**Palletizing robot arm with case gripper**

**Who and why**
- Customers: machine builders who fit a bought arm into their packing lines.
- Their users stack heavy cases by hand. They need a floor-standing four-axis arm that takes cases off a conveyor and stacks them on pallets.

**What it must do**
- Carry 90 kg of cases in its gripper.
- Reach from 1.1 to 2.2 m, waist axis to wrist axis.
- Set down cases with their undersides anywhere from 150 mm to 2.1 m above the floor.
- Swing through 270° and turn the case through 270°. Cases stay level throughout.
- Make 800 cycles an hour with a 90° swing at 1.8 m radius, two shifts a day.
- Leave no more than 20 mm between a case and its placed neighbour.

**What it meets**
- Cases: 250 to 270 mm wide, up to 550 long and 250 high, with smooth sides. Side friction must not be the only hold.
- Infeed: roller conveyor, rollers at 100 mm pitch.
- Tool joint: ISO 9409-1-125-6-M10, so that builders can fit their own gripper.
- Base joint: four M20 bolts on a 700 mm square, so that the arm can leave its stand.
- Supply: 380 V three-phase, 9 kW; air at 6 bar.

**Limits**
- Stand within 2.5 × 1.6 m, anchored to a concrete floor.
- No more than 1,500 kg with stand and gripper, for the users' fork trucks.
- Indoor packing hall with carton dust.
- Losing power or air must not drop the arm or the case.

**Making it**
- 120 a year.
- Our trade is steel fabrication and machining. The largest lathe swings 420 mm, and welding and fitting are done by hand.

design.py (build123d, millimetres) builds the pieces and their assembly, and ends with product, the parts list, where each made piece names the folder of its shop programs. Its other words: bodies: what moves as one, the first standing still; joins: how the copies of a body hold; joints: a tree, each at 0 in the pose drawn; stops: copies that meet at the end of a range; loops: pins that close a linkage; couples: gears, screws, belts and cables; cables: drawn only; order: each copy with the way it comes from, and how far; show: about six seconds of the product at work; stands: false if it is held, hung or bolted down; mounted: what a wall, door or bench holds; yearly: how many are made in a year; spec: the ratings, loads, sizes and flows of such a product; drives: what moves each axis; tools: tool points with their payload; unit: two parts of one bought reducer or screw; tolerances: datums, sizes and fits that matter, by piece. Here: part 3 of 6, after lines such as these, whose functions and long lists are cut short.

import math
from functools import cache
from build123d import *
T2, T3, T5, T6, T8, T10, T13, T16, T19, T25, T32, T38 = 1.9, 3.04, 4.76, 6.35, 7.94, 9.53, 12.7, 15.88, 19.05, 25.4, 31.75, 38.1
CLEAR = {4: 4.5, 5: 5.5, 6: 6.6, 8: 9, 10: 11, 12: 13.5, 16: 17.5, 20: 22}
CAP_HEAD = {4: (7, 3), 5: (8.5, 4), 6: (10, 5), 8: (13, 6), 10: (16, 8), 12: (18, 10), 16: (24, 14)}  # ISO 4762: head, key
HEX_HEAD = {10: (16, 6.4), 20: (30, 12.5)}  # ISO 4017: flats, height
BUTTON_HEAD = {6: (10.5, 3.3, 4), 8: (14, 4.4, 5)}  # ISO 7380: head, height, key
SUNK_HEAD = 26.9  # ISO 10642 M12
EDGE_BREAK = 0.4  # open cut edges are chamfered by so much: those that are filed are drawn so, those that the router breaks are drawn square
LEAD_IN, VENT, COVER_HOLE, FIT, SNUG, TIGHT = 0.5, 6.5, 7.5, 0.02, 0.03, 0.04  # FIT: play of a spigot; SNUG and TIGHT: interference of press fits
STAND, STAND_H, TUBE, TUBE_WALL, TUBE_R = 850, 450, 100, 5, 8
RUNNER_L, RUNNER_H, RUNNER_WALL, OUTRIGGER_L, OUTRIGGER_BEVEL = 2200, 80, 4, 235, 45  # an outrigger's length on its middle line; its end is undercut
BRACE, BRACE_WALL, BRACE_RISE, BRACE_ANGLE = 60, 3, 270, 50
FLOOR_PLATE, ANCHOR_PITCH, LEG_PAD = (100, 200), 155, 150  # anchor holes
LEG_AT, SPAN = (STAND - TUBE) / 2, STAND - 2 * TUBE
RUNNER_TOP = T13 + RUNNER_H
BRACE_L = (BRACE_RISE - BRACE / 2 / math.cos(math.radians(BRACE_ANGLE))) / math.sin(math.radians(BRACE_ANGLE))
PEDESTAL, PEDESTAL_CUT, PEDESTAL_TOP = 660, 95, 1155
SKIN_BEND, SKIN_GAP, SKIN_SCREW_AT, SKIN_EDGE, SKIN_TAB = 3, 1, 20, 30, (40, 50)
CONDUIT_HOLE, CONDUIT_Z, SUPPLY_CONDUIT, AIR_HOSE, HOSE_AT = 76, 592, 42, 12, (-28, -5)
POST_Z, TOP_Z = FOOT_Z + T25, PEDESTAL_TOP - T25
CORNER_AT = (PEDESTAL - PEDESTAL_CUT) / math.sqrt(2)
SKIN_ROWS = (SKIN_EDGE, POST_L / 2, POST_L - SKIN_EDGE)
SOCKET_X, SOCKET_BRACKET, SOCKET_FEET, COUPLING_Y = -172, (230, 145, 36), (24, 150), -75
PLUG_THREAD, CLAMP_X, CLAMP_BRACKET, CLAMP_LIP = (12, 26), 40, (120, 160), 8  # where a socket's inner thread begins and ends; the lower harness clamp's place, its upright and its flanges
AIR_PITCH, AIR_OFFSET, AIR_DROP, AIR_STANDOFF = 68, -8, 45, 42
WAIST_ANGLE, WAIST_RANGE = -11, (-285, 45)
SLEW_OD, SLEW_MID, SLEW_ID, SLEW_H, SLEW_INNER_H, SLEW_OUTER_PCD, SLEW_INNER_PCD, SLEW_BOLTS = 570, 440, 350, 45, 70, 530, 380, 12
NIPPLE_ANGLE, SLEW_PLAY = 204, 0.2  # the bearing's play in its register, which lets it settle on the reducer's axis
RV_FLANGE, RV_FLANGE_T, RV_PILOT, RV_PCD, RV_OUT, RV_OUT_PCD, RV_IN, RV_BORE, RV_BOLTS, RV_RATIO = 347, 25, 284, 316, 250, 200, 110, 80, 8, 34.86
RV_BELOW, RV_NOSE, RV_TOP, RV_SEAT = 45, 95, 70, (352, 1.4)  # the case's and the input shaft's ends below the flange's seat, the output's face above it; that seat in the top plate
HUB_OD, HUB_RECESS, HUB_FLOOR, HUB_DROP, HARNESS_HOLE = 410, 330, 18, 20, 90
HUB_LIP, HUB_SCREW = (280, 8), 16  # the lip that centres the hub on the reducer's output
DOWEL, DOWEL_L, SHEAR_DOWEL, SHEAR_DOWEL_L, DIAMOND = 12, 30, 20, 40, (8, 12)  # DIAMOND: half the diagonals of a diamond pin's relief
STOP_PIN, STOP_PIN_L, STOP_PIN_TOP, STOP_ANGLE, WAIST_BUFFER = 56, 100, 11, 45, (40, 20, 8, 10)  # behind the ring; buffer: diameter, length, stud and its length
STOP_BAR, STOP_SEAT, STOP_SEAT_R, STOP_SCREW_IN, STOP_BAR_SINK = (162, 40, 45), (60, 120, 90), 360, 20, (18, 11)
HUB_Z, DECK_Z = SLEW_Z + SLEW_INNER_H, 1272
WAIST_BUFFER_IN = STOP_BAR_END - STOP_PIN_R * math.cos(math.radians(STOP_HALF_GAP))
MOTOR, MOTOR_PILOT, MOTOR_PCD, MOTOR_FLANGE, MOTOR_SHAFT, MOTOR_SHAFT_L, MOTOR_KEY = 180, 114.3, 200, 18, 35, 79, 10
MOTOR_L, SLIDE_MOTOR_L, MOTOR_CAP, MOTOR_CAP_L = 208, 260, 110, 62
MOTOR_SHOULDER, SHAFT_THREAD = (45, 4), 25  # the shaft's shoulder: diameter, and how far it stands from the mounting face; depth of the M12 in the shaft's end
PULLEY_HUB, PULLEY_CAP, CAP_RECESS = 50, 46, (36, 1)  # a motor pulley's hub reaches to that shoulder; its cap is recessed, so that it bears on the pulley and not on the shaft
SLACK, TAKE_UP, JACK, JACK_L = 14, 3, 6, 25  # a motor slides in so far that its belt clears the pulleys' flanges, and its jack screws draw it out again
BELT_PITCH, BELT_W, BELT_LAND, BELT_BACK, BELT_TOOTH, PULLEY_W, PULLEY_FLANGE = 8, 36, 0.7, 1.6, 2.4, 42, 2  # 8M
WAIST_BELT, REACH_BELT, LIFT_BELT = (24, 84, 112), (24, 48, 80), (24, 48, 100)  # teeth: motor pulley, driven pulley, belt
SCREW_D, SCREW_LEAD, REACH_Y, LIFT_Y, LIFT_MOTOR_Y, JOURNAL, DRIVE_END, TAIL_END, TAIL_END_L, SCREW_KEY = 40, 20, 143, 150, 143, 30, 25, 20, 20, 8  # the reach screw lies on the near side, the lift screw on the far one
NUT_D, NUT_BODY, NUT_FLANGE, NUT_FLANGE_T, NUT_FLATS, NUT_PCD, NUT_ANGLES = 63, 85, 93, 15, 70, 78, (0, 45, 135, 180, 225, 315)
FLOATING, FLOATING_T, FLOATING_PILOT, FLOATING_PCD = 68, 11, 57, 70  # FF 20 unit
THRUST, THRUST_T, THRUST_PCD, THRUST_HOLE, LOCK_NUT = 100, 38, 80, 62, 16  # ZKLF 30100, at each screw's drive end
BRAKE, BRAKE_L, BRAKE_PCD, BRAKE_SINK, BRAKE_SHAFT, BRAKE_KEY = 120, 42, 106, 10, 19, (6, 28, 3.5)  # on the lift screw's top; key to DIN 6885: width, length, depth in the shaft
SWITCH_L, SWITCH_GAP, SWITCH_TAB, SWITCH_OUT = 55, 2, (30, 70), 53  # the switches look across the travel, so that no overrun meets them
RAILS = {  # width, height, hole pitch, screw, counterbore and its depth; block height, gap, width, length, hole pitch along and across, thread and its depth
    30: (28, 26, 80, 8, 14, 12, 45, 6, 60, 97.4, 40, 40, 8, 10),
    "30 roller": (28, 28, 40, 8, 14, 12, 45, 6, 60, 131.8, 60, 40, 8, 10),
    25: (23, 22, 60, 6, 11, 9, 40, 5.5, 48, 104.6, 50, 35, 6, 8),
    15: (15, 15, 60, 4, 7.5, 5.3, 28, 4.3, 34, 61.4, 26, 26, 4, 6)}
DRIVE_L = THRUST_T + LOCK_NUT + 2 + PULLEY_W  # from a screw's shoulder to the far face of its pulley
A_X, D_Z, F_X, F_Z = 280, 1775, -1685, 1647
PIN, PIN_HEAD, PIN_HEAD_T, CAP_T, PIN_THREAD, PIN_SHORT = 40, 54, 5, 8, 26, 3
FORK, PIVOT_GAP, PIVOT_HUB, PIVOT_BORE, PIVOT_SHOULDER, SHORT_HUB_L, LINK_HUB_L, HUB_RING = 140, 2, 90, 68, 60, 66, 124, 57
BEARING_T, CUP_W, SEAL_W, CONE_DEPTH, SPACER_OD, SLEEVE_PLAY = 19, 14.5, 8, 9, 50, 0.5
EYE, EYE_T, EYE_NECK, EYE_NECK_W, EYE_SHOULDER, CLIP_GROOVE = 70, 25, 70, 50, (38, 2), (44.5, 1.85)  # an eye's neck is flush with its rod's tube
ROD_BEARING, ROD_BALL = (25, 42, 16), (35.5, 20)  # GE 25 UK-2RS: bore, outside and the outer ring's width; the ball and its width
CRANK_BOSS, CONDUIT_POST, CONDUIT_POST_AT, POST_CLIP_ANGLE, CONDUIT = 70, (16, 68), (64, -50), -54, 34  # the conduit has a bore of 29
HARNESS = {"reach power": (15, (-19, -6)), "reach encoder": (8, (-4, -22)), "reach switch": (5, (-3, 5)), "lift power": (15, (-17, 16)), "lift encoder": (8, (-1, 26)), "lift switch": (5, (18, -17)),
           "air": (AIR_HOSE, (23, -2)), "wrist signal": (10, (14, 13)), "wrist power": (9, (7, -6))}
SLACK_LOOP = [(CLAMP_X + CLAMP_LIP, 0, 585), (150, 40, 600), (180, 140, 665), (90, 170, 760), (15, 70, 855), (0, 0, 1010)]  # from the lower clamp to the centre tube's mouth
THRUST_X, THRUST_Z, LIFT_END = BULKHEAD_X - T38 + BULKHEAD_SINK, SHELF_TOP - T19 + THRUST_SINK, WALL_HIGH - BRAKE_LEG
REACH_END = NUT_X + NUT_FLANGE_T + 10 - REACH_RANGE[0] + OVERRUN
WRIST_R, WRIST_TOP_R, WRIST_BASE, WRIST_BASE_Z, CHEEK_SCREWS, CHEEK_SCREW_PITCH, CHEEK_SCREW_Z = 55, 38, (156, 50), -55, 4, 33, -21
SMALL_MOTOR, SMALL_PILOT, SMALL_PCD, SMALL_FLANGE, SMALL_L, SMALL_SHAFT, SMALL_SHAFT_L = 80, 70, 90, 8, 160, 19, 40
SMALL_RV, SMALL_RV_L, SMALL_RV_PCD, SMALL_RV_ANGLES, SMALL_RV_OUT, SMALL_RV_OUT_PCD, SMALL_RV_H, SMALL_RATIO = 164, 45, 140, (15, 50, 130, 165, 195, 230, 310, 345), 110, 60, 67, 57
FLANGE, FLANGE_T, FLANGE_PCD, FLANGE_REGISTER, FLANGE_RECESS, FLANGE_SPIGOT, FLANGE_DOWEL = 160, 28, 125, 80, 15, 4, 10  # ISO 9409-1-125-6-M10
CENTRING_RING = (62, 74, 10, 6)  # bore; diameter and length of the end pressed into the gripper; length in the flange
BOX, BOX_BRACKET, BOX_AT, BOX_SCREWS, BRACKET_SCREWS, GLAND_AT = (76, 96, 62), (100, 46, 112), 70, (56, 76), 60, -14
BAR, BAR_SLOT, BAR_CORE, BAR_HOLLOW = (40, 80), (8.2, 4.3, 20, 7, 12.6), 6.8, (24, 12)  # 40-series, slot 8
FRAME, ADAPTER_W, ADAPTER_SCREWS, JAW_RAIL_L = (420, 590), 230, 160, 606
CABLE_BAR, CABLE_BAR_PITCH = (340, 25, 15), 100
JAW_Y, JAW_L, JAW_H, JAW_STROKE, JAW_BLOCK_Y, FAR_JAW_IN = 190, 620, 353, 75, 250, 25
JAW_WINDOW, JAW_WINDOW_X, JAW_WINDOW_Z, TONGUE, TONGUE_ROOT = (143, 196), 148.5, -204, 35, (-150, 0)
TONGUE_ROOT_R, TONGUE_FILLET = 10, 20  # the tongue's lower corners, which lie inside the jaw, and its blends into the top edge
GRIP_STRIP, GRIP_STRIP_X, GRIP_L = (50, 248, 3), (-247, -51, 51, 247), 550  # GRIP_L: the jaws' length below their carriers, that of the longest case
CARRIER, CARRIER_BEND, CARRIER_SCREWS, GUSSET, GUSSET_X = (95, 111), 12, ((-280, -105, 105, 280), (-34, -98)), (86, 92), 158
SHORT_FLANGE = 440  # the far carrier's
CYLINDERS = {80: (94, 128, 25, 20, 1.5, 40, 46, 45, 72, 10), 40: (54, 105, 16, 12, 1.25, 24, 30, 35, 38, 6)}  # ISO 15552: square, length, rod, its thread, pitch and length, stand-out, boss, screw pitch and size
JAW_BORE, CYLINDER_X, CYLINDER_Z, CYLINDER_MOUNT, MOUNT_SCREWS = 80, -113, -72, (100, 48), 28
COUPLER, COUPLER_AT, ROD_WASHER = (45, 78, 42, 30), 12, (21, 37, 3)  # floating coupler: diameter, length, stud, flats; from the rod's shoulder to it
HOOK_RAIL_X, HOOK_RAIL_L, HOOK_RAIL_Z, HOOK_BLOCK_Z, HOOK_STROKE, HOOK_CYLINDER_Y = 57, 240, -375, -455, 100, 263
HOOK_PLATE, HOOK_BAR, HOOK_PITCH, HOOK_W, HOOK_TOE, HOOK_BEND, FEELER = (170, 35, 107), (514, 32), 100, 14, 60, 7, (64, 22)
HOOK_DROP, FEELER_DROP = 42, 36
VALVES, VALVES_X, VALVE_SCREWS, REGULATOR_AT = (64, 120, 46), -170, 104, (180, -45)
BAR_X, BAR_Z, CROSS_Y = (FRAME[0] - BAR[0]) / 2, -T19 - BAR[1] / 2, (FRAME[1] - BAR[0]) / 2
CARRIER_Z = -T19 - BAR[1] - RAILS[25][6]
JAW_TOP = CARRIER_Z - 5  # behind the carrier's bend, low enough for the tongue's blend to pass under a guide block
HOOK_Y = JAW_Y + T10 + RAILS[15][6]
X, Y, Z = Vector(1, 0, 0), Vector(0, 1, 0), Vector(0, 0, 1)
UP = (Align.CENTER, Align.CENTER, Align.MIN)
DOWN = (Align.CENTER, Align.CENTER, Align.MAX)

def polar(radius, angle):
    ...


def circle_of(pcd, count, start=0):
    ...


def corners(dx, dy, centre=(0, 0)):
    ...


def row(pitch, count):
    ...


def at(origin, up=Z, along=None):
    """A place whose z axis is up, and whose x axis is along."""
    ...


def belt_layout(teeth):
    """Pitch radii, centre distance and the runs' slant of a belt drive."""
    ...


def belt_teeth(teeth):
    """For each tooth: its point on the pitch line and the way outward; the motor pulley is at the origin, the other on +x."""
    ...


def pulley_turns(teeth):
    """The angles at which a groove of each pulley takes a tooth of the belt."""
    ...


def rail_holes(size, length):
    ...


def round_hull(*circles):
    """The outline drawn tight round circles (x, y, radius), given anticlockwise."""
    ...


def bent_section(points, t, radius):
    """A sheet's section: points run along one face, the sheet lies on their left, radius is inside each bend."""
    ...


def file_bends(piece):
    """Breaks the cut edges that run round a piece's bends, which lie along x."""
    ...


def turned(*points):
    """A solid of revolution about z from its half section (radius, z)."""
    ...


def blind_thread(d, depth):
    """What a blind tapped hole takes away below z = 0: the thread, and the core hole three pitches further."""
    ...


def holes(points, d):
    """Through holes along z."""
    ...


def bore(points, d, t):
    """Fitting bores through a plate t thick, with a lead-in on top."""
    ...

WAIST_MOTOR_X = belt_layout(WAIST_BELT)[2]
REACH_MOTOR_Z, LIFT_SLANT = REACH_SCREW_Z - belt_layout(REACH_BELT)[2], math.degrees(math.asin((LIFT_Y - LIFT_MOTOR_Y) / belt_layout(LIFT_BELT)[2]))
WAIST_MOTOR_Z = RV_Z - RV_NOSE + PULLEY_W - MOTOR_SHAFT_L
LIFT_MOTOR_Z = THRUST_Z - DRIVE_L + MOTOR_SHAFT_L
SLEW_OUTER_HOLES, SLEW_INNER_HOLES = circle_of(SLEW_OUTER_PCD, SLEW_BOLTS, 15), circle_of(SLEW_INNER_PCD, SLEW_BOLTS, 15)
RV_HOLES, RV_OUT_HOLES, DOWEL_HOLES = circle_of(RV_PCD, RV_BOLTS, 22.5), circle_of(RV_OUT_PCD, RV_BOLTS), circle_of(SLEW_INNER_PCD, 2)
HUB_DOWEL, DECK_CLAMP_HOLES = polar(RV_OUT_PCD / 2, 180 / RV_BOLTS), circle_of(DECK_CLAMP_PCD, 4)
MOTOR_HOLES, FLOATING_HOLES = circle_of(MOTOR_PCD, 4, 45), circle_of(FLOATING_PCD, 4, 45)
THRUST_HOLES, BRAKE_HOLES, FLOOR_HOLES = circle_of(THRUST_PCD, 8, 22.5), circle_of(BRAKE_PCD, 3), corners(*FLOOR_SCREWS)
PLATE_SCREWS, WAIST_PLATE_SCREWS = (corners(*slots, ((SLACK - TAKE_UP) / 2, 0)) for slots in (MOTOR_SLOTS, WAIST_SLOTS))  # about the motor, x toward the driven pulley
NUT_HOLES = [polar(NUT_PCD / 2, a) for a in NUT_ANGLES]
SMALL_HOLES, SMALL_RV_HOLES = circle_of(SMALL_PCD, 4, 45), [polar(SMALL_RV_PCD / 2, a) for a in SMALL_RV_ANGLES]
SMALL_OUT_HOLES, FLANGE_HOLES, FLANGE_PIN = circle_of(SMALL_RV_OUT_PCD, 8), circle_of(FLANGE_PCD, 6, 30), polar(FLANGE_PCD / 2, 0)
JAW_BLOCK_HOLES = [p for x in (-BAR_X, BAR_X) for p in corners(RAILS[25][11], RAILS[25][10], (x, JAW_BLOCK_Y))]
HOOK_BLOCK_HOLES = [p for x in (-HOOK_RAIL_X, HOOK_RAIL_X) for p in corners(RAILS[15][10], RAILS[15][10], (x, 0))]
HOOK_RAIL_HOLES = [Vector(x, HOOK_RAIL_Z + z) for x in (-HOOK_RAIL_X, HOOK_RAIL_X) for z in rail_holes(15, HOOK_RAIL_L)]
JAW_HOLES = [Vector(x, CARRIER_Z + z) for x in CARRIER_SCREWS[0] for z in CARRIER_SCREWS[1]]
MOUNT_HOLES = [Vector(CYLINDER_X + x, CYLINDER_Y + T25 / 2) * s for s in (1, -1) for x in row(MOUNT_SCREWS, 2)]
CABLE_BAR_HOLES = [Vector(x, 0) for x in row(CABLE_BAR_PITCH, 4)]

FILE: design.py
def make_box_bracket():
    """Origin at the foot of the wrist base's front face; the shelf reaches forward."""
    width, rise, reach = BOX_BRACKET
    with BuildPart() as bracket:
        extrude(Plane.XZ * bent_section([(-reach, 0), (0, 0), (0, rise)], T5, T5), amount=width / 2, both=True)
        holes(corners(*BOX_SCREWS, (-BOX_AT, 0)), 4)
        with Locations(*[at((0, y, CHEEK_SCREW_Z - WRIST_BASE_Z), X) for y in row(BRACKET_SCREWS, 2)]):
            Cylinder(CLEAR[6] / 2, T5, align=DOWN, mode=Mode.SUBTRACT)
    return bracket.part


# ======== gripper; upright plates are drawn in the gripper's x and z
def bar_section():
    mouth, lip, wide, wall, deep = BAR_SLOT
    slot = [(0, mouth / 2), (-lip, mouth / 2), (-lip, wide / 2), (-wall, wide / 2), (-deep, mouth / 2 + 0.3)]
    with BuildSketch() as section:
        RectangleRounded(*BAR, 3)
        with Locations(*[Pos(0, y) * Rot(0, 0, a) * Pos(BAR[0] / 2, 0) for y in row(BAR[0], 2) for a in (0, 180, math.copysign(90, y))]):
            Polygon(*slot, *[(x, -y) for x, y in slot[::-1]], align=None, mode=Mode.SUBTRACT)
        with GridLocations(1, BAR[0], 1, 2):
            Circle(BAR_CORE / 2, mode=Mode.SUBTRACT)
        RectangleRounded(*BAR_HOLLOW, 2, mode=Mode.SUBTRACT)
    return section.sketch


def make_long_bar():
    with BuildPart() as bar:
        extrude(bar_section(), amount=FRAME[1] / 2, both=True)
        with Locations(*[at((0, p.X, p.Y), X) for p in corners(BAR[0], 2 * CROSS_Y)]):
            Hole(CLEAR[8] / 2)
    return bar.part


def make_cross_bar():
    half = FRAME[0] / 2 - BAR[0]
    with BuildPart() as bar:
        extrude(bar_section(), amount=half, both=True)
        with Locations(*[at((0, y, side * half), Z * side) for y in row(BAR[0], 2) for side in (-1, 1)]):
            Cylinder(4, 24, align=DOWN, mode=Mode.SUBTRACT)  # M8 in the core holes
    return bar.part


def make_cable_bar():
    """Lies along the near cross bar; spare lengths of the gripper's leads are tied to it."""
    with BuildPart() as bar:
        Box(*CABLE_BAR, align=UP)
        holes(CABLE_BAR_HOLES, CLEAR[6])
    return bar.part


def make_adapter_plate():
    with BuildPart() as plate:
        with BuildSketch():
            RectangleRounded(FRAME[0], ADAPTER_W, 10)
        extrude(amount=T19)
        bore([(0, 0)], CENTRING_RING[1], T19)
        holes(FLANGE_HOLES + MOUNT_HOLES, CLEAR[10])
        holes([FLANGE_PIN], FLANGE_DOWEL)
        holes(corners(2 * BAR_X, ADAPTER_SCREWS), CLEAR[8])
        holes([(VALVES_X, y) for y in row(VALVE_SCREWS, 2)], 5)
        holes([REGULATOR_AT], 8)
    return plate.part


def make_cylinder_mount():
    """Origin on the cylinder's axis."""
    width, below = CYLINDER_MOUNT
    top = -T19 - CYLINDER_Z
    with BuildPart() as mount:
        with Locations((0, -below)):
            Box(width, below + top, T25, align=(Align.CENTER, Align.MIN, Align.MIN))
        holes([(0, 0)], CYLINDERS[JAW_BORE][7] + 2)
        holes(corners(CYLINDERS[JAW_BORE][8], CYLINDERS[JAW_BORE][8]), CLEAR[10])
        with Locations(*[at((x, top, T25 / 2), Y) for x in row(MOUNT_SCREWS, 2)]):
            add(blind_thread(10, 24), mode=Mode.SUBTRACT)
    return mount.part


def make_jaw_carrier(hooks=False, filed=True):
    """Drawn in the gripper's coordinates, on its far side."""
    flange, band = CARRIER
    y = JAW_Y + T10
    with BuildPart() as carrier:
        extrude(Plane.YZ * bent_section([(y + flange, CARRIER_Z), (y, CARRIER_Z), (y, CARRIER_Z - band)], T8, CARRIER_BEND), amount=JAW_L / 2, both=True)
        holes(JAW_BLOCK_HOLES, CLEAR[6])
        if hooks:
            holes(corners(CYLINDERS[40][8], CYLINDERS[40][8], (0, HOOK_CYLINDER_Y)), CLEAR[6])
            with Locations(*[(s * (SHORT_FLANGE + JAW_L) / 2, y, CARRIER_Z) for s in (-1, 1)]):
                Box(JAW_L, 2 * flange, 2 * (T8 + CARRIER_BEND + 4), mode=Mode.SUBTRACT)
        with Locations(*[at((p.X, y, p.Y), Y) for p in JAW_HOLES]):
            Cylinder(CLEAR[8] / 2, T8, align=UP, mode=Mode.SUBTRACT)
        if filed:
            file_bends(carrier)
    return carrier.part


def make_hook_jaw_carrier(filed=True):
    return make_jaw_carrier(True, filed)


def make_gusset():
    out, down = GUSSET
    relief = CARRIER_BEND + 2
    with BuildPart() as gusset:
        with BuildSketch():
            Polygon((0, -down), (8, -down), (out, -8), (out, 0), (relief, 0), (0, -relief), align=None)
        extrude(amount=T10)
    return gusset.part


def make_jaw(hooks=False):
    """Steps in below its carrier, so that it doesn't stand past the ends of the longest case."""
    step = CARRIER_Z - CARRIER[1]
    with BuildPart() as jaw:
        with BuildSketch() as outline:
            with Locations((0, JAW_TOP)):
                RectangleRounded(JAW_L, JAW_TOP - step, 4, align=(Align.CENTER, Align.MAX))
            with Locations((0, JAW_TOP - JAW_H)):
                RectangleRounded(GRIP_L, JAW_H - 10, 4, align=(Align.CENTER, Align.MIN))
            add(round_hull(*[(x, JAW_TOP - TONGUE_ROOT_R, TONGUE_ROOT_R) for x in TONGUE_ROOT], (CYLINDER_X, CYLINDER_Z, TONGUE)))
            fillet([outline.vertices().sort_by_distance(p)[0] for p in [(x, JAW_TOP) for x in TONGUE_ROOT] + [(s * GRIP_L / 2, step) for s in (-1, 1)]], TONGUE_FILLET)
            with Locations(*[(x, JAW_TOP + JAW_WINDOW_Z) for x in (-JAW_WINDOW_X, JAW_WINDOW_X)]):
                RectangleRounded(*JAW_WINDOW, 14, mode=Mode.SUBTRACT)
        extrude(amount=T10)
        holes([(CYLINDER_X, CYLINDER_Z)], CLEAR[20])
        holes(JAW_HOLES, 8)
        if hooks:
            holes(HOOK_RAIL_HOLES, 4)
    return jaw.part


def make_hook_jaw():
    return make_jaw(hooks=True)


def make_grip_strip():
    with BuildPart() as strip:
        with BuildSketch():
            RectangleRounded(*GRIP_STRIP[:2], 4)
        extrude(amount=GRIP_STRIP[2])
    return strip.part


def make_hook_bar(filed=True):
    """Origin between its two guide blocks, on the face that lies on them; the toes point to +z, under the case."""
    width, above, below = HOOK_PLATE
    edge = -below - HOOK_BAR[1]
    fingers = row(HOOK_PITCH, 6)
    feeler = fingers.pop(2)
    with BuildPart() as hooks:
        with BuildSketch():
            with Locations((0, above)):
                Rectangle(width, above + below, align=(Align.CENTER, Align.MAX))
            with Locations((0, -below)):
                Rectangle(*HOOK_BAR, align=(Align.CENTER, Align.MAX))
            with Locations((feeler, edge - FEELER_DROP)):
                Rectangle(HOOK_W, FEELER_DROP, align=(Align.CENTER, Align.MIN))
                RectangleRounded(*FEELER, 3, align=(Align.CENTER, Align.MIN))
        extrude(amount=-T5)
        toe = bent_section([(edge - HOOK_DROP, HOOK_TOE), (edge - HOOK_DROP, -T5), (edge, -T5)], T5, HOOK_BEND)
        for x in fingers:
            extrude(Plane.YZ.offset(x) * toe, amount=HOOK_W / 2, both=True)
        holes(HOOK_BLOCK_HOLES, CLEAR[4])
        if filed:
            chamfer(hooks.edges().filter_by(Axis.Y).group_by(Axis.Z)[-1], EDGE_BREAK)  # the toes' tips
            file_bends(hooks)
    return hooks.part


def make_hook_lug():
    """Origin on the hook cylinder's axis."""
    with BuildPart() as lug:
        with BuildSketch():
            Rectangle(40, HOOK_CYLINDER_Y - HOOK_Y - T5, align=(Align.CENTER, Align.MAX))
            Circle(20)
        extrude(amount=T10)
        holes([(0, 0)], CLEAR[12])
    return lug.part


# ======== bought parts
def shank(d, length, top=0):
    return [(0, -length), (d / 2 - 0.6, -length), (d / 2, 0.6 - length), (d / 2, top)]


def socket_screw(section, top, key):
    with BuildPart() as screw:
        add(turned(*section))
        with BuildSketch(Plane.XY.offset(top)):
            RegularPolygon(key / 2, 6, major_radius=False)
        extrude(amount=-0.55 * key, mode=Mode.SUBTRACT)
    return screw.part


@cache
def make_cap_screw(d, length):
    r, key = CAP_HEAD[d][0] / 2, CAP_HEAD[d][1]
    return socket_screw([*shank(d, length), (r, 0), (r, 0.9 * d), (r - 0.09 * d, d), (0, d)], d, key)


@cache
def make_button_screw(d, length):
    head, height, key = BUTTON_HEAD[d]
    return socket_screw([*shank(d, length), (head / 2, 0), (head / 2, 0.15 * height), (0.45 * head, 0.4 * height), (0.35 * head, 0.75 * height), (0.23 * head, height), (0, height)], height, key)


@cache
def make_sunk_screw(length):
    return socket_screw([*shank(12, length, 6 - SUNK_HEAD / 2), (SUNK_HEAD / 2, 0), (0, 0)], 0, 8)


def make_jack_screw():
    return socket_screw([*shank(JACK, JACK_L), (0, 0)], 0, 3)


@cache
def make_hex_bolt(d, length):
    flats, height = HEX_HEAD[d]
    with BuildPart() as bolt:
        add(turned(*shank(d, length), (0, 0)))
        with BuildSketch():
            RegularPolygon(flats / 2, 6, major_radius=False)
        extrude(amount=height)
    return bolt.part


@cache
def make_washer(bore_d, od, t):
    return turned((bore_d / 2, 0), (od / 2, 0), (od / 2, t), (bore_d / 2, t))


def make_thin_nut(d, flats, height):
    with BuildPart() as nut:
        with BuildSketch():
            RegularPolygon(flats / 2, 6, major_radius=False)
            Circle(d / 2, mode=Mode.SUBTRACT)
        extrude(amount=height)
    return nut.part


def make_rod_lock_nut():
    with BuildPart() as nut:
        add(make_thin_nut(20, 30, 18))
        add(turned((10, 18), (14, 18), (12, 24), (10, 24)))
    return nut.part


def make_dowel(d, length):
    return turned((0, 0), (d / 2 - 0.5, 0), (d / 2, 1.5), (d / 2, length - 1.5), (d / 2 - 0.5, length), (0, length))


def make_slewing_outer_ring():
    r, rim, mid = SLEW_MID / 2 + 0.1, SLEW_OD / 2 - FIT, SLEW_H / 2 + 2
    with BuildPart() as outer:
        add(turned((r, 0), (rim - LEAD_IN, 0), (rim, LEAD_IN), (rim, SLEW_H - 1.5), (rim - 1.5, SLEW_H), (r, SLEW_H), (r, mid + 9), (r + 9, mid), (r, mid - 9)))
        with Locations(*[p + Z * SLEW_H for p in SLEW_OUTER_HOLES]):
            CounterBoreHole(CLEAR[12] / 2, 10, 13)
        with Locations(at(polar(SLEW_OD / 2, NIPPLE_ANGLE) + Z * mid, polar(1, NIPPLE_ANGLE), Z)):  # grease nipple
            add(turned((0, -2), (7, -2), (7, 5), (2.5, 6), (2.5, 10), (3.3, 12), (2, 15), (0, 15)))
    return outer.part


def make_slewing_inner_ring():
    r, mid = SLEW_MID / 2, SLEW_H / 2 + 2
    with BuildPart() as inner:
        add(turned((SLEW_ID / 2, 5), (r, 5), (r, mid - 9), (r + 9, mid), (r, mid + 9), (r, SLEW_INNER_H), (SLEW_ID / 2, SLEW_INNER_H)))
        with Locations(*[p + Z * SLEW_INNER_H for p in SLEW_INNER_HOLES]):
            Cylinder(6, 30, align=DOWN, mode=Mode.SUBTRACT)
    return inner.part


def make_waist_reducer_case():
    r, inside, nose = RV_PILOT / 2 - FIT, RV_OUT / 2 + 0.05, RV_IN / 2 + 0.05
    with BuildPart() as case:
        add(turned((nose, -RV_BELOW), (r, -RV_BELOW), (r, -RV_FLANGE_T), (RV_FLANGE / 2, -RV_FLANGE_T), (RV_FLANGE / 2, 0), (r, 0), (r, RV_TOP - 12), (inside, RV_TOP - 12), (inside, 8 - RV_BELOW), (nose, 8 - RV_BELOW)))
        holes(RV_HOLES, CLEAR[12])
    return case.part


def make_waist_reducer_output():
    with BuildPart() as output:
        add(turned((RV_IN / 2 + 0.5, 9 - RV_BELOW), (RV_OUT / 2 - FIT, 9 - RV_BELOW), (RV_OUT / 2 - FIT, RV_TOP), (RV_BORE / 2, RV_TOP), (RV_BORE / 2, 21), (RV_IN / 2 + 0.5, 21)))
        with Locations(*[p + Z * RV_TOP for p in RV_OUT_HOLES]):
            Cylinder(HUB_SCREW / 2, 30, align=DOWN, mode=Mode.SUBTRACT)
        with Locations(HUB_DOWEL + Z * RV_TOP):
            Cylinder((SHEAR_DOWEL + FIT) / 2, 24, align=DOWN, mode=Mode.SUBTRACT)
    return output.part


def key_on(d, width, z, length, mode=Mode.ADD):
    """A parallel key on the +x side of a shaft, or its way in a hub."""
    with Locations((d / 2 - 2, 0, z)):
        Box(5 if mode == Mode.ADD else 5.3, width, length, align=(Align.MIN, Align.CENTER, Align.MIN), mode=mode)

def make_waist_reducer_input():
    with BuildPart() as shaft:
        add(turned((RV_BORE / 2, -RV_NOSE), (RV_IN / 2, -RV_NOSE), (RV_IN / 2, 20), (RV_BORE / 2, 20)))
        key_on(RV_IN, MOTOR_KEY, 2 - RV_NOSE, PULLEY_W - 4)
    return shaft.part


def servo_case(square, pilot, pcd, flange, length, cap, cap_l, shaft, screw):
    """The mounting face is z = 0 and the shaft points to +z; brake and encoder sit under the rear cap, with their plugs toward +x."""
    with BuildPart() as case:
        with BuildSketch():
            RectangleRounded(square, square, square / 18)
        extrude(amount=-flange)
        with BuildSketch(Plane.XY.offset(-flange)) as stator:
            Rectangle(square, square)
            chamfer(stator.vertices(), 0.32 * square)
        extrude(amount=flange + cap_l - length)
        Cylinder(cap / 2, length, align=DOWN)
        Cylinder(pilot / 2 - FIT, 3, align=UP)
        with Locations(*[at((0, y, cap_l / 2 - length), X) for y in row(0.42 * cap, 2)]):
            Cylinder(0.15 * cap, square / 2 - 2, align=UP)
        holes(circle_of(pcd, 4, 45), CLEAR[screw])
        with Locations((0, 0, 3)):
            Cylinder(shaft / 2 + 0.05, length - 15, align=DOWN, mode=Mode.SUBTRACT)
        with Locations((0, 0, -flange - 5)):
            Cylinder(0.28 * square + 0.5, length - cap_l - flange - 10, align=DOWN, mode=Mode.SUBTRACT)
    return case.part


def servo_rotor(square, flange, length, cap_l, shaft, shaft_l, key):
    r, iron = shaft / 2, 0.28 * square
    with BuildPart() as rotor:
        add(turned((0, 18.1 - length), (r, 18.1 - length), (r, cap_l + 5.1 - length), (iron, cap_l + 5.1 - length), (iron, -flange - 5.1), (r, -flange - 5.1), (r, shaft_l - 1), (r - 1, shaft_l), (0, shaft_l)))
        key_on(shaft, key, 0.4 * shaft_l, 0.55 * shaft_l)
    return rotor.part


@cache
def make_motor(length):
    with BuildPart() as case:
        add(servo_case(MOTOR, MOTOR_PILOT, MOTOR_PCD, MOTOR_FLANGE, length, MOTOR_CAP, MOTOR_CAP_L, MOTOR_SHAFT, 12))
        Cylinder(MOTOR_SHOULDER[0] / 2 + 0.05, 2 * (MOTOR_FLANGE + 6), mode=Mode.SUBTRACT)
    return case.part


@cache
def make_motor_rotor(length):
    shoulder, out = MOTOR_SHOULDER
    with BuildPart() as rotor:
        add(servo_rotor(MOTOR, MOTOR_FLANGE, length, MOTOR_CAP_L, MOTOR_SHAFT, MOTOR_SHAFT_L, MOTOR_KEY))
        with Locations((0, 0, out)):
            Cylinder(shoulder / 2, out + MOTOR_FLANGE + 6, align=DOWN)
        with Locations((0, 0, MOTOR_SHAFT_L)):
            add(blind_thread(12, SHAFT_THREAD), mode=Mode.SUBTRACT)
    return rotor.part


def make_wrist_motor():
    return servo_case(SMALL_MOTOR, SMALL_PILOT, SMALL_PCD, SMALL_FLANGE, SMALL_L, 56, 40, SMALL_SHAFT, 6)


def make_wrist_motor_rotor():
    return servo_rotor(SMALL_MOTOR, SMALL_FLANGE, SMALL_L, 40, SMALL_SHAFT, SMALL_SHAFT_L, 6)


@cache
def make_pulley(teeth, shaft, key, flanges=(-1, 1), hub=0):
    """Centred on the belt; a groove lies on +x. flanges: the ends that have one. With a hub, on +z, it slides onto its shaft; the others are tight."""
    r = teeth * BELT_PITCH / math.tau - BELT_LAND
    with BuildPart() as pulley:
        with BuildSketch():
            Circle(r)
            with PolarLocations(r - 0.8, teeth):
                Circle(BELT_TOOTH + 0.25, mode=Mode.SUBTRACT)
        extrude(amount=PULLEY_W / 2, both=True)
        with Locations(*[(0, 0, end * (PULLEY_W - PULLEY_FLANGE) / 2) for end in flanges]):
            Cylinder(r + 4, PULLEY_FLANGE)
        if hub:
            Cylinder(PULLEY_HUB / 2, PULLEY_W / 2 + hub, align=UP)
            with Locations((0, 0, -PULLEY_W / 2)):
                bore([(0, 0)], shaft + FIT, PULLEY_W + hub)
        else:
            holes([(0, 0)], shaft - TIGHT * (2 if shaft > MOTOR_SHAFT else 1))
        key_on(shaft, key, -PULLEY_W / 2, PULLEY_W + hub, Mode.SUBTRACT)
    return pulley.part


def make_motor_pulley(teeth, flanges=(-1, 1)):
    return make_pulley(teeth, MOTOR_SHAFT, MOTOR_KEY, flanges, MOTOR_SHAFT_L - PULLEY_W - MOTOR_SHOULDER[1])


def make_belt(teeth):
    r1, r2, centres, _ = belt_layout(teeth)
    with BuildPart() as belt:
        with BuildSketch():
            add(round_hull((0, 0, r1 + BELT_BACK), (centres, 0, r2 + BELT_BACK)))
            add(round_hull((0, 0, r1 - BELT_LAND), (centres, 0, r2 - BELT_LAND)), mode=Mode.SUBTRACT)
            with Locations(*[p - polar(BELT_LAND + 0.8, a) for p, a in belt_teeth(teeth)]):
                Circle(BELT_TOOTH)
        extrude(amount=BELT_W / 2, both=True)
    return belt.part


REACH_THREAD, LIFT_THREAD = REACH_END - THRUST_X + 1, LIFT_END - FLOATING_T - THRUST_Z
BRAKE_KEY_AT = at((BRAKE_SHAFT / 2 - BRAKE_KEY[2], 0, LIFT_THREAD + TAIL_END_L + BRAKE_L / 2), X, Z)


@cache
def make_brake_key():
    width, length, _ = BRAKE_KEY
    with BuildPart() as key:
        with BuildSketch():
            SlotOverall(length, width)
        extrude(amount=width)
    return key.part


def make_ball_screw(thread, brake=False):
    """Its shoulder lies on z = 0, the drive end below; it reaches beyond its far bearing where it carries a brake. The ball track is drawn plain"""
    r, nut, tail = SCREW_D / 2, PULLEY_W - DRIVE_L, thread + TAIL_END_L
    with BuildPart() as screw:
        add(turned((0, -DRIVE_L), (DRIVE_END / 2, -DRIVE_L), (DRIVE_END / 2, nut), (JOURNAL / 2, nut), (JOURNAL / 2, 0), (r - 1, 0), (r, 1), (r, thread - 7), (r - 7, thread),
                   (TAIL_END / 2, thread), (TAIL_END / 2, tail), (0, tail)))
        key_on(DRIVE_END - 1.4, SCREW_KEY, 2 - DRIVE_L, PULLEY_W - 4)
        if brake:
            with Locations((0, 0, tail)):
                Cylinder(BRAKE_SHAFT / 2, BRAKE_L - 2, align=UP)
            with Locations(BRAKE_KEY_AT):
                add(make_brake_key(), mode=Mode.SUBTRACT)
    return screw.part


@cache
def make_ball_nut():
    """The flange stands on z = 0, the body below."""
    with BuildPart() as nut:
        Cylinder(NUT_FLANGE / 2, NUT_FLANGE_T, align=UP)
        Box(NUT_FLANGE, NUT_FLATS, NUT_FLANGE_T, align=UP, mode=Mode.INTERSECT)
        holes(NUT_HOLES, CLEAR[8])
        Cylinder(NUT_D / 2 - FIT, NUT_BODY - 1, align=DOWN)
        holes([(0, 0)], SCREW_D + 0.4)
    return nut.part


def race(bore_d, od, z0, z1, play=0):
    """The turning part of a bearing unit, with a ridge where the balls run."""
    r, mid = od / 2 + play, (z0 + z1) / 2
    return turned((bore_d / 2, z0), (r, z0), (r, mid - 4), (r + 4, mid), (r, mid + 4), (r, z1), (bore_d / 2, z1))


def make_thrust_bearing():
    """Its seat is z = 0, and it hangs below."""
    with BuildPart() as outer:
        Cylinder((THRUST - FIT) / 2, THRUST_T, align=DOWN)
        holes(THRUST_HOLES, CLEAR[8])
        add(race(0, 47, -THRUST_T, 0, 0.05), mode=Mode.SUBTRACT)
    return outer.part


def make_thrust_bearing_race():
    return race(JOURNAL, 47, -THRUST_T, 0)


def brake_disc(bore_d, gap=0):
    hub, rim, mid, low = 18 + gap, BRAKE / 2 - 15 + gap, BRAKE_L - 15, 0 if gap else 2
    return turned((bore_d / 2, low), (hub, low), (hub, mid - 3 - gap), (rim, mid - 3 - gap), (rim, mid + 3 + gap), (hub, mid + 3 + gap), (hub, BRAKE_L), (bore_d / 2, BRAKE_L))


def make_screw_brake():
    """It stands on z = 0."""
    with BuildPart() as brake:
        Cylinder(BRAKE / 2, BRAKE_L, align=UP)
        with Locations(*[p + Z * BRAKE_L for p in BRAKE_HOLES]):
            CounterBoreHole(CLEAR[6] / 2, 5.5, BRAKE_SINK)
        add(brake_disc(0, 0.5), mode=Mode.SUBTRACT)
    return brake.part


def make_screw_brake_hub():
    with BuildPart() as hub:
        add(brake_disc(BRAKE_SHAFT - FIT))
        key_on(BRAKE_SHAFT, BRAKE_KEY[0], 0, BRAKE_L, Mode.SUBTRACT)
    return hub.part


def make_floating_support():
    with BuildPart() as housing:
        with BuildSketch():
            RectangleRounded(FLOATING, FLOATING, 8)
        extrude(amount=FLOATING_T)
        Cylinder(FLOATING_PILOT / 2 - FIT, T8 - 1, align=DOWN)
        holes(FLOATING_HOLES, CLEAR[6])
        add(race(0, 30, 1 - T8, FLOATING_T, 0.05), mode=Mode.SUBTRACT)
    return housing.part


def make_floating_support_race():
    """A k5 fit on the screw's tail; its circlip is left out"""
    return race(TAIL_END - 0.01, 30, 1 - T8, FLOATING_T)


@cache
def make_lock_nut():
    with BuildPart() as nut:
        Cylinder(22.5, LOCK_NUT, align=UP)
        with PolarLocations(22.5, 4):
            Box(4, 5, LOCK_NUT, align=UP, mode=Mode.SUBTRACT)
        holes([(0, 0)], JOURNAL)
    return nut.part


def rail_section(size, play=0):
    w, waist, h = RAILS[size][0] / 2 + play, 0.36 * RAILS[size][0] + play, RAILS[size][1]
    half = [(w, 0), (w, 0.45 * h), (waist, 0.58 * h), (waist, 0.68 * h), (w, 0.8 * h), (w, h + play)]
    with BuildSketch(Plane.YZ) as section:
        Polygon(*half, *[(-y, z) for y, z in half[::-1]], align=None)
    return section.sketch


@cache
def make_rail(size, length):
    _, height, _, screw, head, sink = RAILS[size][:6]
    with BuildPart() as rail:
        extrude(rail_section(size), amount=length / 2, both=True)
        with Locations(*[(x, 0, height) for x in rail_holes(size, length)]):
            CounterBoreHole(CLEAR[screw] / 2, head / 2, sink)
    return rail.part


@cache
def make_block(size):
    height, gap, width, length, along, across, thread, deep = RAILS[size][6:]
    with BuildPart() as block:
        with Locations((0, 0, gap)):
            Box(0.72 * length, width, height - gap, align=UP)
            Box(length, width - 2, height - gap - 2, align=UP)
        extrude(rail_section(size, 0.05), amount=length / 2, both=True, mode=Mode.SUBTRACT)
        with Locations(*[p + Z * height for p in corners(along, across)]):
            Cylinder(thread / 2, deep, align=DOWN, mode=Mode.SUBTRACT)
    return block.part


def make_buffer(d, length, thread, thread_l):
    return turned(*shank(thread, thread_l), (d / 2, 0), (d / 2, length - 3), (d / 2 - 3, length), (0, length))


def make_crash_buffer(d, length, thread, thread_l):
    """A thin tube between a steel foot and a soft cap. It folds at an even force, where rubber would end at more than twice as much."""
    r, tube, foot, cap = d / 2, d / 2 - 2, 3, length - 6
    return turned(*shank(thread, thread_l), (r, 0), (r, foot), (tube, foot), (tube, cap), (r, cap), (r, length - 2), (r - 2, length), (0, length))


def make_diamond_pin():
    """Its lower end is relieved along x, where it has 0.14 of room each way: it clocks the hub, and leaves the centring to the register."""
    head = SHEAR_DOWEL_L - HUB_FLOOR
    with BuildPart() as pin:
        with BuildSketch():
            Polygon(*[polar(r, 90 * k) for k, r in enumerate(DIAMOND * 2)], align=None)
            Circle((SHEAR_DOWEL - FIT) / 2, mode=Mode.INTERSECT)
        extrude(amount=head)
        chamfer(pin.edges().group_by(Axis.Z)[0], LEAD_IN)
        with Locations((0, 0, head)):
            add(make_dowel(SHEAR_DOWEL, HUB_FLOOR))
    return pin.part


def make_home_switch():
    return turned((0, 0), (6, 0), (6, SWITCH_L), (0, SWITCH_L))


def make_bearing_cup():
    """32008: the cup's back lies on z = 0, the cone's at z = 19."""
    return turned((28.3, 0), (PIVOT_BORE / 2 - 1, 0), (PIVOT_BORE / 2, 1), (PIVOT_BORE / 2, CUP_W), (31.9, CUP_W))


def make_bearing_cone():
    return turned((PIN / 2, 0), (24, 0), (24, 1), (28.5, 1), (31.85, CUP_W), (27, BEARING_T - 3), (27, BEARING_T), (PIN / 2 + 1, BEARING_T), (PIN / 2, BEARING_T - 1))


def make_pivot_seal():
    r, lip = PIVOT_BORE / 2, SPACER_OD / 2
    return turned((r - 2, 0), (r, 0), (r, SEAL_W), (lip + 1, SEAL_W), (lip, 2), (lip + 1, 1), (lip + 3, 1), (lip + 3, SEAL_W - 2), (r - 2, SEAL_W - 2))


def make_rod_bearing_inner():
    """Centred on the origin."""
    with BuildPart() as ball:
        Sphere(ROD_BALL[0] / 2)
        Box(EYE, EYE, ROD_BALL[1], mode=Mode.INTERSECT)
        holes([(0, 0)], ROD_BEARING[0])
    return ball.part


def make_rod_bearing_outer():
    with BuildPart() as outer:
        Cylinder(ROD_BEARING[1] / 2, ROD_BEARING[2])
        Sphere(ROD_BALL[0] / 2 + 0.03, mode=Mode.SUBTRACT)
    return outer.part


@cache
def make_circlip():
    with BuildPart() as clip:
        add(make_washer(36.3, CLIP_GROOVE[0], 1.75))
        Box(EYE, 7, 2, align=(Align.MIN, Align.CENTER, Align.MIN), mode=Mode.SUBTRACT)
    return clip.part


def clip_eye(d):
    return Vector(0, d / 2 + 11, d / 2 + 4)


@cache
def make_clip(d, play=0):
    """A P-clip: origin under its screw, the conduit runs along x. With play it is a guide that the conduit slides through."""
    eye = clip_eye(d)
    with BuildPart() as clip:
        with BuildSketch(Plane.YZ):
            with Locations((eye.Y, eye.Z)):
                Circle(eye.Z)
            with Locations((-8, 0)):
                Rectangle(eye.Y + 8, 3, align=Align.MIN)
            with Locations((eye.Y, eye.Z)):
                Circle((d + play) / 2, mode=Mode.SUBTRACT)
        extrude(amount=9, both=True)
        holes([(0, 0)], CLEAR[6])
    return clip.part


def make_wrist_reducer_case():
    """Its seat is z = 0, with a pilot into the wrist base; the output points down."""
    r, inside, pilot = SMALL_RV / 2, SMALL_RV_OUT / 2 + 0.05, SMALL_PILOT / 2 - FIT
    with BuildPart() as case:
        add(turned((inside, -SMALL_RV_L), (r - 2, -SMALL_RV_L), (r, 2 - SMALL_RV_L), (r, 0), (pilot, 0), (pilot, 6), (18.05, 6), (18.05, -8), (inside, -8)))
        with Locations(*[at(p - Z * SMALL_RV_L, -Z) for p in SMALL_RV_HOLES]):
            CounterBoreHole(CLEAR[8] / 2, 7.5, 9)
    return case.part


def make_wrist_reducer_output():
    with BuildPart() as output:
        add(turned((0, -SMALL_RV_H), (SMALL_RV_OUT / 2 - FIT, -SMALL_RV_H), (SMALL_RV_OUT / 2 - FIT, -8.1), (24.1, -8.1), (24.1, -30.1), (0, -30.1)))
        with Locations(*[p - Z * SMALL_RV_H for p in SMALL_OUT_HOLES]):
            Cylinder(4, 16, align=UP, mode=Mode.SUBTRACT)
    return output.part


def make_wrist_reducer_input():
    top, floor = WRIST_BASE[1] - 8, WRIST_BASE[1] - SMALL_SHAFT_L - 1
    with BuildPart() as shaft:
        add(turned((0, -30), (24, -30), (24, -8.1), (18, -8.1), (18, top), (SMALL_SHAFT / 2, top), (SMALL_SHAFT / 2, floor), (0, floor)))
        key_on(SMALL_SHAFT, 6, floor, top - floor, Mode.SUBTRACT)
    return shaft.part


def make_junction_box():
    """With the conduit's gland on top."""
    with BuildPart() as box:
        with BuildSketch():
            RectangleRounded(*BOX[:2], 6)
        extrude(amount=BOX[2])
        with Locations((GLAND_AT, 0, BOX[2])):
            Cylinder(CONDUIT / 2 + 5, 18, align=UP)
        with Locations(*[p + Z * BOX[2] for p in corners(*BOX_SCREWS)]):
            CounterBoreHole(CLEAR[4] / 2, 4.5, BOX[2] - 8)
    return box.part


def make_round_connector(sizes):
    """A feed-through socket, its flange on z = 0; the outer plug with its coupling nut and cable clamp stands on it."""
    _, flange, pitch, body, nut, length = sizes
    r, grip = body / 2, nut / 2
    with BuildPart() as connector:
        add(turned((0, -PLUG_THREAD[1]), (r, -PLUG_THREAD[1]), (r, 12), (grip, 12), (grip, 0.45 * length), (r - 1, 0.45 * length), (r - 1, length - 15), (r - 4, length - 12), (r - 4, length), (0, length)))
        with BuildSketch():
            RectangleRounded(flange, flange, 4)
        extrude(amount=3)
        holes(corners(pitch, pitch), CLEAR[4])
    return connector.part


def make_harness_plug(sizes):
    """The inner plug, with its coupling nut and a backshell that clamps the cables; it has its socket's origin."""
    *_, body, nut, length = sizes
    r, grip, (mouth, floor) = body / 2, nut / 2, PLUG_THREAD
    return turned((0, -length), (r, -length), (r, -0.55 * length), (grip, -0.55 * length), (grip, -mouth), (r, -mouth), (r, -floor), (0, -floor))


def make_air_coupling():
    """Its hexagon lies on z = 0; a tube is pushed into either end."""
    with BuildPart() as coupling:
        add(turned(*shank(20, 24), (10, 14), (8, 14), (8, 18), (0, 18)))
        with BuildSketch():
            RegularPolygon(12, 6, major_radius=False)
        extrude(amount=6)
    return coupling.part


def make_grommet():
    """Its membrane closes round the supply conduit and the air hose."""
    r = CONDUIT_HOLE / 2
    with BuildPart() as grommet:
        add(turned((0, -T2 - 2), (r + 3, -T2 - 2), (r + 3, -T2), (r, -T2), (r, 0), (r + 3, 0), (r + 3, 2), (r - 4, 2), (r - 4, -T2), (0, -T2)))
        holes([(0, 0)], SUPPLY_CONDUIT)
        holes([(HOSE_AT[0], -HOSE_AT[1])], AIR_HOSE)
    return grommet.part


def harness_clamp(*section):
    """A split rubber insert that is squeezed into its hole, and so grips each line."""
    with BuildPart() as clamp:
        add(turned((0, section[0][1]), *[((HARNESS_HOLE + 1) / 2 + out, z) for out, z in section], (0, section[-1][1])))
        for d, lane in HARNESS.values():
            holes([lane], d)
    return clamp.part


def make_harness_clamp():
    return harness_clamp((-2, 2), (0, 4), (0, T19), (5, T19), (5, T19 + 4))


def make_lower_harness_clamp():
    """Origin on its face toward the waist; the bracket lies in its groove."""
    return harness_clamp((3, -2 * CLAMP_LIP - T6), (3, -CLAMP_LIP - T6), (0, -CLAMP_LIP - T6), (0, -CLAMP_LIP), (5, -CLAMP_LIP), (5, 0))


AIR_BOWLS = [Vector(AIR_OFFSET + x, -AIR_DROP, AIR_STANDOFF) for x in (0, AIR_PITCH)]


def make_air_unit():
    """Filter-regulator and lubricator on their bracket, which lies on z = 0; y is up."""
    with BuildPart() as unit:
        Box(64, 22, 2, align=UP)
        with Locations((AIR_OFFSET + 8, -AIR_DROP / 2 - 10, 0)):
            Box(50, AIR_DROP, 2, align=UP)
        with Locations((AIR_OFFSET, -AIR_DROP, 0)):
            Box(30, 30, AIR_STANDOFF, align=UP)
        with Locations(*AIR_BOWLS):
            Box(54, 44, 54)
        with Locations(at((AIR_BOWLS[0] + AIR_BOWLS[1]) / 2, X)):
            Cylinder(14, AIR_PITCH)
            Cylinder(8, AIR_PITCH + 94)
        with Locations(at(AIR_BOWLS[0], Y)):
            add(turned((0, 0), (22, 0), (22, 34), (13, 40), (13, 68), (0, 68)))
        with Locations(at(AIR_BOWLS[1], Y)):
            Cylinder(10, 40, align=UP)
        with Locations(*[at(p - Y * 22, Y) for p in AIR_BOWLS]):
            Cylinder(18, 9, align=UP, mode=Mode.SUBTRACT)
        with Locations(AIR_BOWLS[0] + Z * 27):
            Cylinder(5, 10, align=DOWN, mode=Mode.SUBTRACT)
        with Locations(*[(x, 0) for x in (-SKIN_SCREW_AT, SKIN_SCREW_AT)]):
            Cylinder(CLEAR[6] / 2, 2, align=UP, mode=Mode.SUBTRACT)
    return unit.part


def make_air_bowl():
    return turned((0, -104), (4, -104), (4, -94), (18, -92), (24, -84), (25, 0), (18, 0), (18, 8), (0, 8))


def make_air_gauge():
    return turned((0, -8), (5, -8), (5, 0), (21, 0), (21, 18), (19, 20), (0, 20))


@cache
def make_cylinder(size, stroke):
    """The front face is z = 0, the body below."""
    square, length, rod, _, _, _, _, boss, pitch, screw = CYLINDERS[size]
    length += stroke
    with BuildPart() as body:
        with BuildSketch():
            RectangleRounded(square - 4, square - 4, 10)
        extrude(amount=-length)
        with Locations((0, 0, -15), (0, 0, 15 - length)):
            Box(square, square, 30)
        Cylinder(boss / 2, 20, align=UP)
        with Locations((0, 0, -35)):
            Cylinder(size / 2, stroke + 25, align=DOWN, mode=Mode.SUBTRACT)
            Cylinder(rod / 2 + 0.05, 55, align=UP, mode=Mode.SUBTRACT)
        with Locations(*[p + Z * z for p in corners(pitch, pitch) for z in (-8, 8 - length)]):
            Cylinder(screw / 2, 16, mode=Mode.SUBTRACT)
    return body.part


def make_piston_rod(size, stroke):
    """Drawn fully out."""
    rod, thread, _, thread_l, out = CYLINDERS[size][2:7]
    shoulder, r = out + stroke, size / 2 - 0.05
    return turned((0, -60), (r, -60), (r, -35), (rod / 2, -35), (rod / 2, shoulder), (thread / 2, shoulder), (thread / 2, shoulder + thread_l), (0, shoulder + thread_l))


def make_rod_coupler():
    """Its ball seat lets the stud tilt and shift, so that the jaw's tongue puts no moment into the piston rod; drawn as one piece"""
    (d, length, stud_l, flats), (thread, _, depth) = COUPLER, CYLINDERS[JAW_BORE][3:6]
    r = thread / 2
    with BuildPart() as coupler:
        with BuildSketch():
            RegularPolygon(flats / 2, 6, major_radius=False)
        extrude(amount=length)
        add(turned((0, 30), (d / 2 - 2, 30), (d / 2, 32), (d / 2, length - 12), (d / 2 - 2, length - 10), (r, length - 10), (r, length + stud_l), (0, length + stud_l)))
        Cylinder(r, depth, align=UP, mode=Mode.SUBTRACT)
    return coupler.part


def make_valve_island():
    with BuildPart() as island:
        Box(VALVES[0], VALVES[1], 20, align=UP)
        with GridLocations(1, 28, 1, 3):
            Box(VALVES[0] - 4, 24, VALVES[2], align=UP)
        holes([(0, y) for y in row(VALVE_SCREWS, 2)], CLEAR[5])
    return island.part


def make_grip_regulator():
    """Sets the near jaw's clamping force; it is low enough to pass under the forearm at full height."""
    return turned(*shank(8, 12), (20, 0), (20, 30), (15, 34), (15, 62), (13, 66), (0, 66))


@cache
def make_slot_nut(d):
    """The bar's face is z = 0, the slot runs along x."""
    lip = BAR_SLOT[1]
    half = [(9, -lip), (9, -7), (5.5, -10.6)]
    with BuildPart() as nut:
        with BuildSketch(Plane.YZ):
            Polygon(*half, *[(-y, z) for y, z in half[::-1]], align=None)
        extrude(amount=10, both=True)
        holes([(0, 0)], d)
    return nut.part


@cache
def make_bar_cap():
    """The plug's ribs are drawn as a plain interference"""
    with BuildPart() as cap:
        with BuildSketch():
            RectangleRounded(*BAR, 3)
        extrude(amount=4)
        with BuildSketch():
            RectangleRounded(BAR_HOLLOW[0] + TIGHT, BAR_HOLLOW[1] + TIGHT, 2)
        extrude(amount=-12)
    return cap.part


# ======== places
FLIP = Rot(180, 0, 0)
SIDES = (Location(), FLIP)  # a piece on the near side of the arm, and its twin on the far side
QUARTERS = [Rot(0, 0, 90 * k) for k in range(4)]
TURRET = Rot(0, 0, WAIST_ANGLE)
SIDE = TURRET * Plane.XZ.location  # the arm's plane: x, height, and z toward the near side


def over(frame, points, z=0, down=False):
    """Places for screws at points of a frame, with their heads bearing at z."""
    return [frame * Pos(p[0], p[1], z) * (FLIP if down else Location()) for p in map(tuple, points)]


def link(point, angle=0):
    return SIDE * Pos(point) * Rot(0, 0, angle)


# stand and pedestal
LEGS = corners(2 * LEG_AT, 2 * LEG_AT)
OUTWARD = [(p, X * math.copysign(1, p.X)) for p in LEGS] + [(p, Y * math.copysign(1, p.Y)) for p in LEGS]
BRACE_AT = polar(BRACE_L / 2, BRACE_ANGLE)
BRACES = [at(p + out * (TUBE / 2 + BRACE_AT.X) + Z * (RUNNER_TOP + BRACE_AT.Y), out.cross(Z), out * BRACE_AT.X - Z * BRACE_AT.Y) for p, out in OUTWARD]
OUTRIGGERS = [at(p + out * TUBE / 2 + Z * (T13 + RUNNER_H / 2), Z, out) for p, out in OUTWARD[4:]]
OUTRIGGER_HEEL = TUBE / 2 + OUTRIGGER_L - RUNNER_H / 2 * math.tan(math.radians(OUTRIGGER_BEVEL))
FLOOR_PLATES = [at(p + out * ((RUNNER_L / 2 - LEG_AT + 10 if out.X else OUTRIGGER_HEEL) - FLOOR_PLATE[0] / 2), Z, out) for p, out in OUTWARD]
SKINS = [Rot(0, 0, 90) * q * Pos(0, 0, POST_Z) for q in QUARTERS]  # front, near, rear, far
CUT_CORNERS = [Rot(0, 0, 135) * q * Pos(0, CORNER_AT, POST_Z) for q in QUARTERS]  # the air unit is on the first
AIR = CUT_CORNERS[0] * at((0, 0, SKIN_ROWS[1]), Y, -X)
SKIN_SCREWS = [skin * place for skin in SKINS for place in [at((0, PEDESTAL / 2, z), Y) for z in SKIN_ROWS[::2]] + [Rot(0, 0, 45 * s) * at((s * SKIN_SCREW_AT, CORNER_AT, z), Y) for s in (-1, 1) for z in SKIN_ROWS]]
AIR_SCREWS = over(AIR, [(-SKIN_SCREW_AT, 0), (SKIN_SCREW_AT, 0)], 2)
SKIN_SCREWS = [s for s in SKIN_SCREWS if (s.position - AIR.position).length > 2 * SKIN_SCREW_AT]
SOCKET = at((SOCKET_X - T5, 0, CONDUIT_Z), -X, Y)


def slack_loop(steps=10):
    """Places along the harness from its lower clamp to the centre tube. It is clamped untwisted at the middle of the waist's range, and so lies twisted as drawn."""
    path, across, places = Spline(*SLACK_LOOP, tangents=(X, Z), tangent_scalars=(1, 1)), polar(1, WAIST_ANGLE), []
    free = path.length + DECK_Z - SLACK_LOOP[-1][2]
    for t in (1 - k / steps for k in range(steps + 1)):
        across -= (path % t) * across.dot(path % t)
        places.insert(0, at(path @ t, path % t, across) * Rot(0, 0, sum(WAIST_RANGE) / 2 * (1 - t * path.length / free)))
    return places


LOWER_CLAMP, *SLACK_PLACES = slack_loop()


class BeltDrive:
    """The places of a belt, its pulleys and its motor. The frame is at the motor pulley's middle, x toward the other pulley."""

    def __init__(self, teeth, frame, motor_z, plugs=90):
        first, second = pulley_turns(teeth)
        facing = Pos(0, 0, motor_z) * (FLIP if motor_z > 0 else Location())
        self.belt, self.small, self.large = frame, frame * Rot(0, 0, first), frame * Pos(belt_layout(teeth)[2], 0) * Rot(0, 0, second)
        self.motor, self.rotor, self.plate = frame * facing * Rot(0, 0, plugs), self.small * facing, frame * facing * Pos(0, 0, T13) * FLIP
        self.pulley, self.cap = self.rotor * Pos(0, 0, abs(motor_z)) * FLIP, self.rotor * Pos(0, 0, MOTOR_SHAFT_L)


ON_SHAFT = MOTOR_SHAFT_L - PULLEY_W / 2
REACH_BELT_X = THRUST_X - DRIVE_L + PULLEY_W / 2
WAIST_DRIVE = BeltDrive(WAIST_BELT, at((WAIST_MOTOR_X, 0, WAIST_MOTOR_Z + ON_SHAFT), Z, -X), -ON_SHAFT)
REACH_DRIVE = BeltDrive(REACH_BELT, TURRET * at((REACH_BELT_X, -REACH_Y, REACH_MOTOR_Z), X, Z), ON_SHAFT)
LIFT_DRIVE = BeltDrive(LIFT_BELT, TURRET * Pos(A_X, LIFT_Y, LIFT_MOTOR_Z - ON_SHAFT) * Rot(0, 0, LIFT_SLANT) * Pos(-belt_layout(LIFT_BELT)[2], 0), ON_SHAFT, plugs=180)
DRIVES, SLIDE_DRIVES = (WAIST_DRIVE, REACH_DRIVE, LIFT_DRIVE), (REACH_DRIVE, LIFT_DRIVE)
JACKS = [drive.plate * at(p + Vector(-5 - JACK_L, 0, T13 / 2), -X) for drive, screws in zip(DRIVES, (WAIST_PLATE_SCREWS, PLATE_SCREWS, PLATE_SCREWS)) for p in screws[:2]]
WAIST_STOP = Rot(0, 0, STOP_ANGLE) * Pos(STOP_SEAT_R, 0, PEDESTAL_TOP)
STOP_BAR_AT = WAIST_STOP * Pos(STOP_SEAT[0] / 2, 0, STOP_SEAT[2] - STOP_BAR[2])
WAIST_BUFFERS = [STOP_BAR_AT * at((-WAIST_BUFFER_IN, s * STOP_BAR[1] / 2, STOP_BAR[2] / 2), Y * s) for s in (1, -1)]

# turret: pairs are reach, then lift
DECK, HUB_FLOOR_AT = TURRET * Pos(0, 0, DECK_Z), TURRET * Pos(0, 0, HUB_Z - HUB_DROP + HUB_FLOOR)
HOUSINGS = [SIDE * Pos(0, DECK_Z), TURRET * at((0, 0, DECK_Z), Y, -X)]
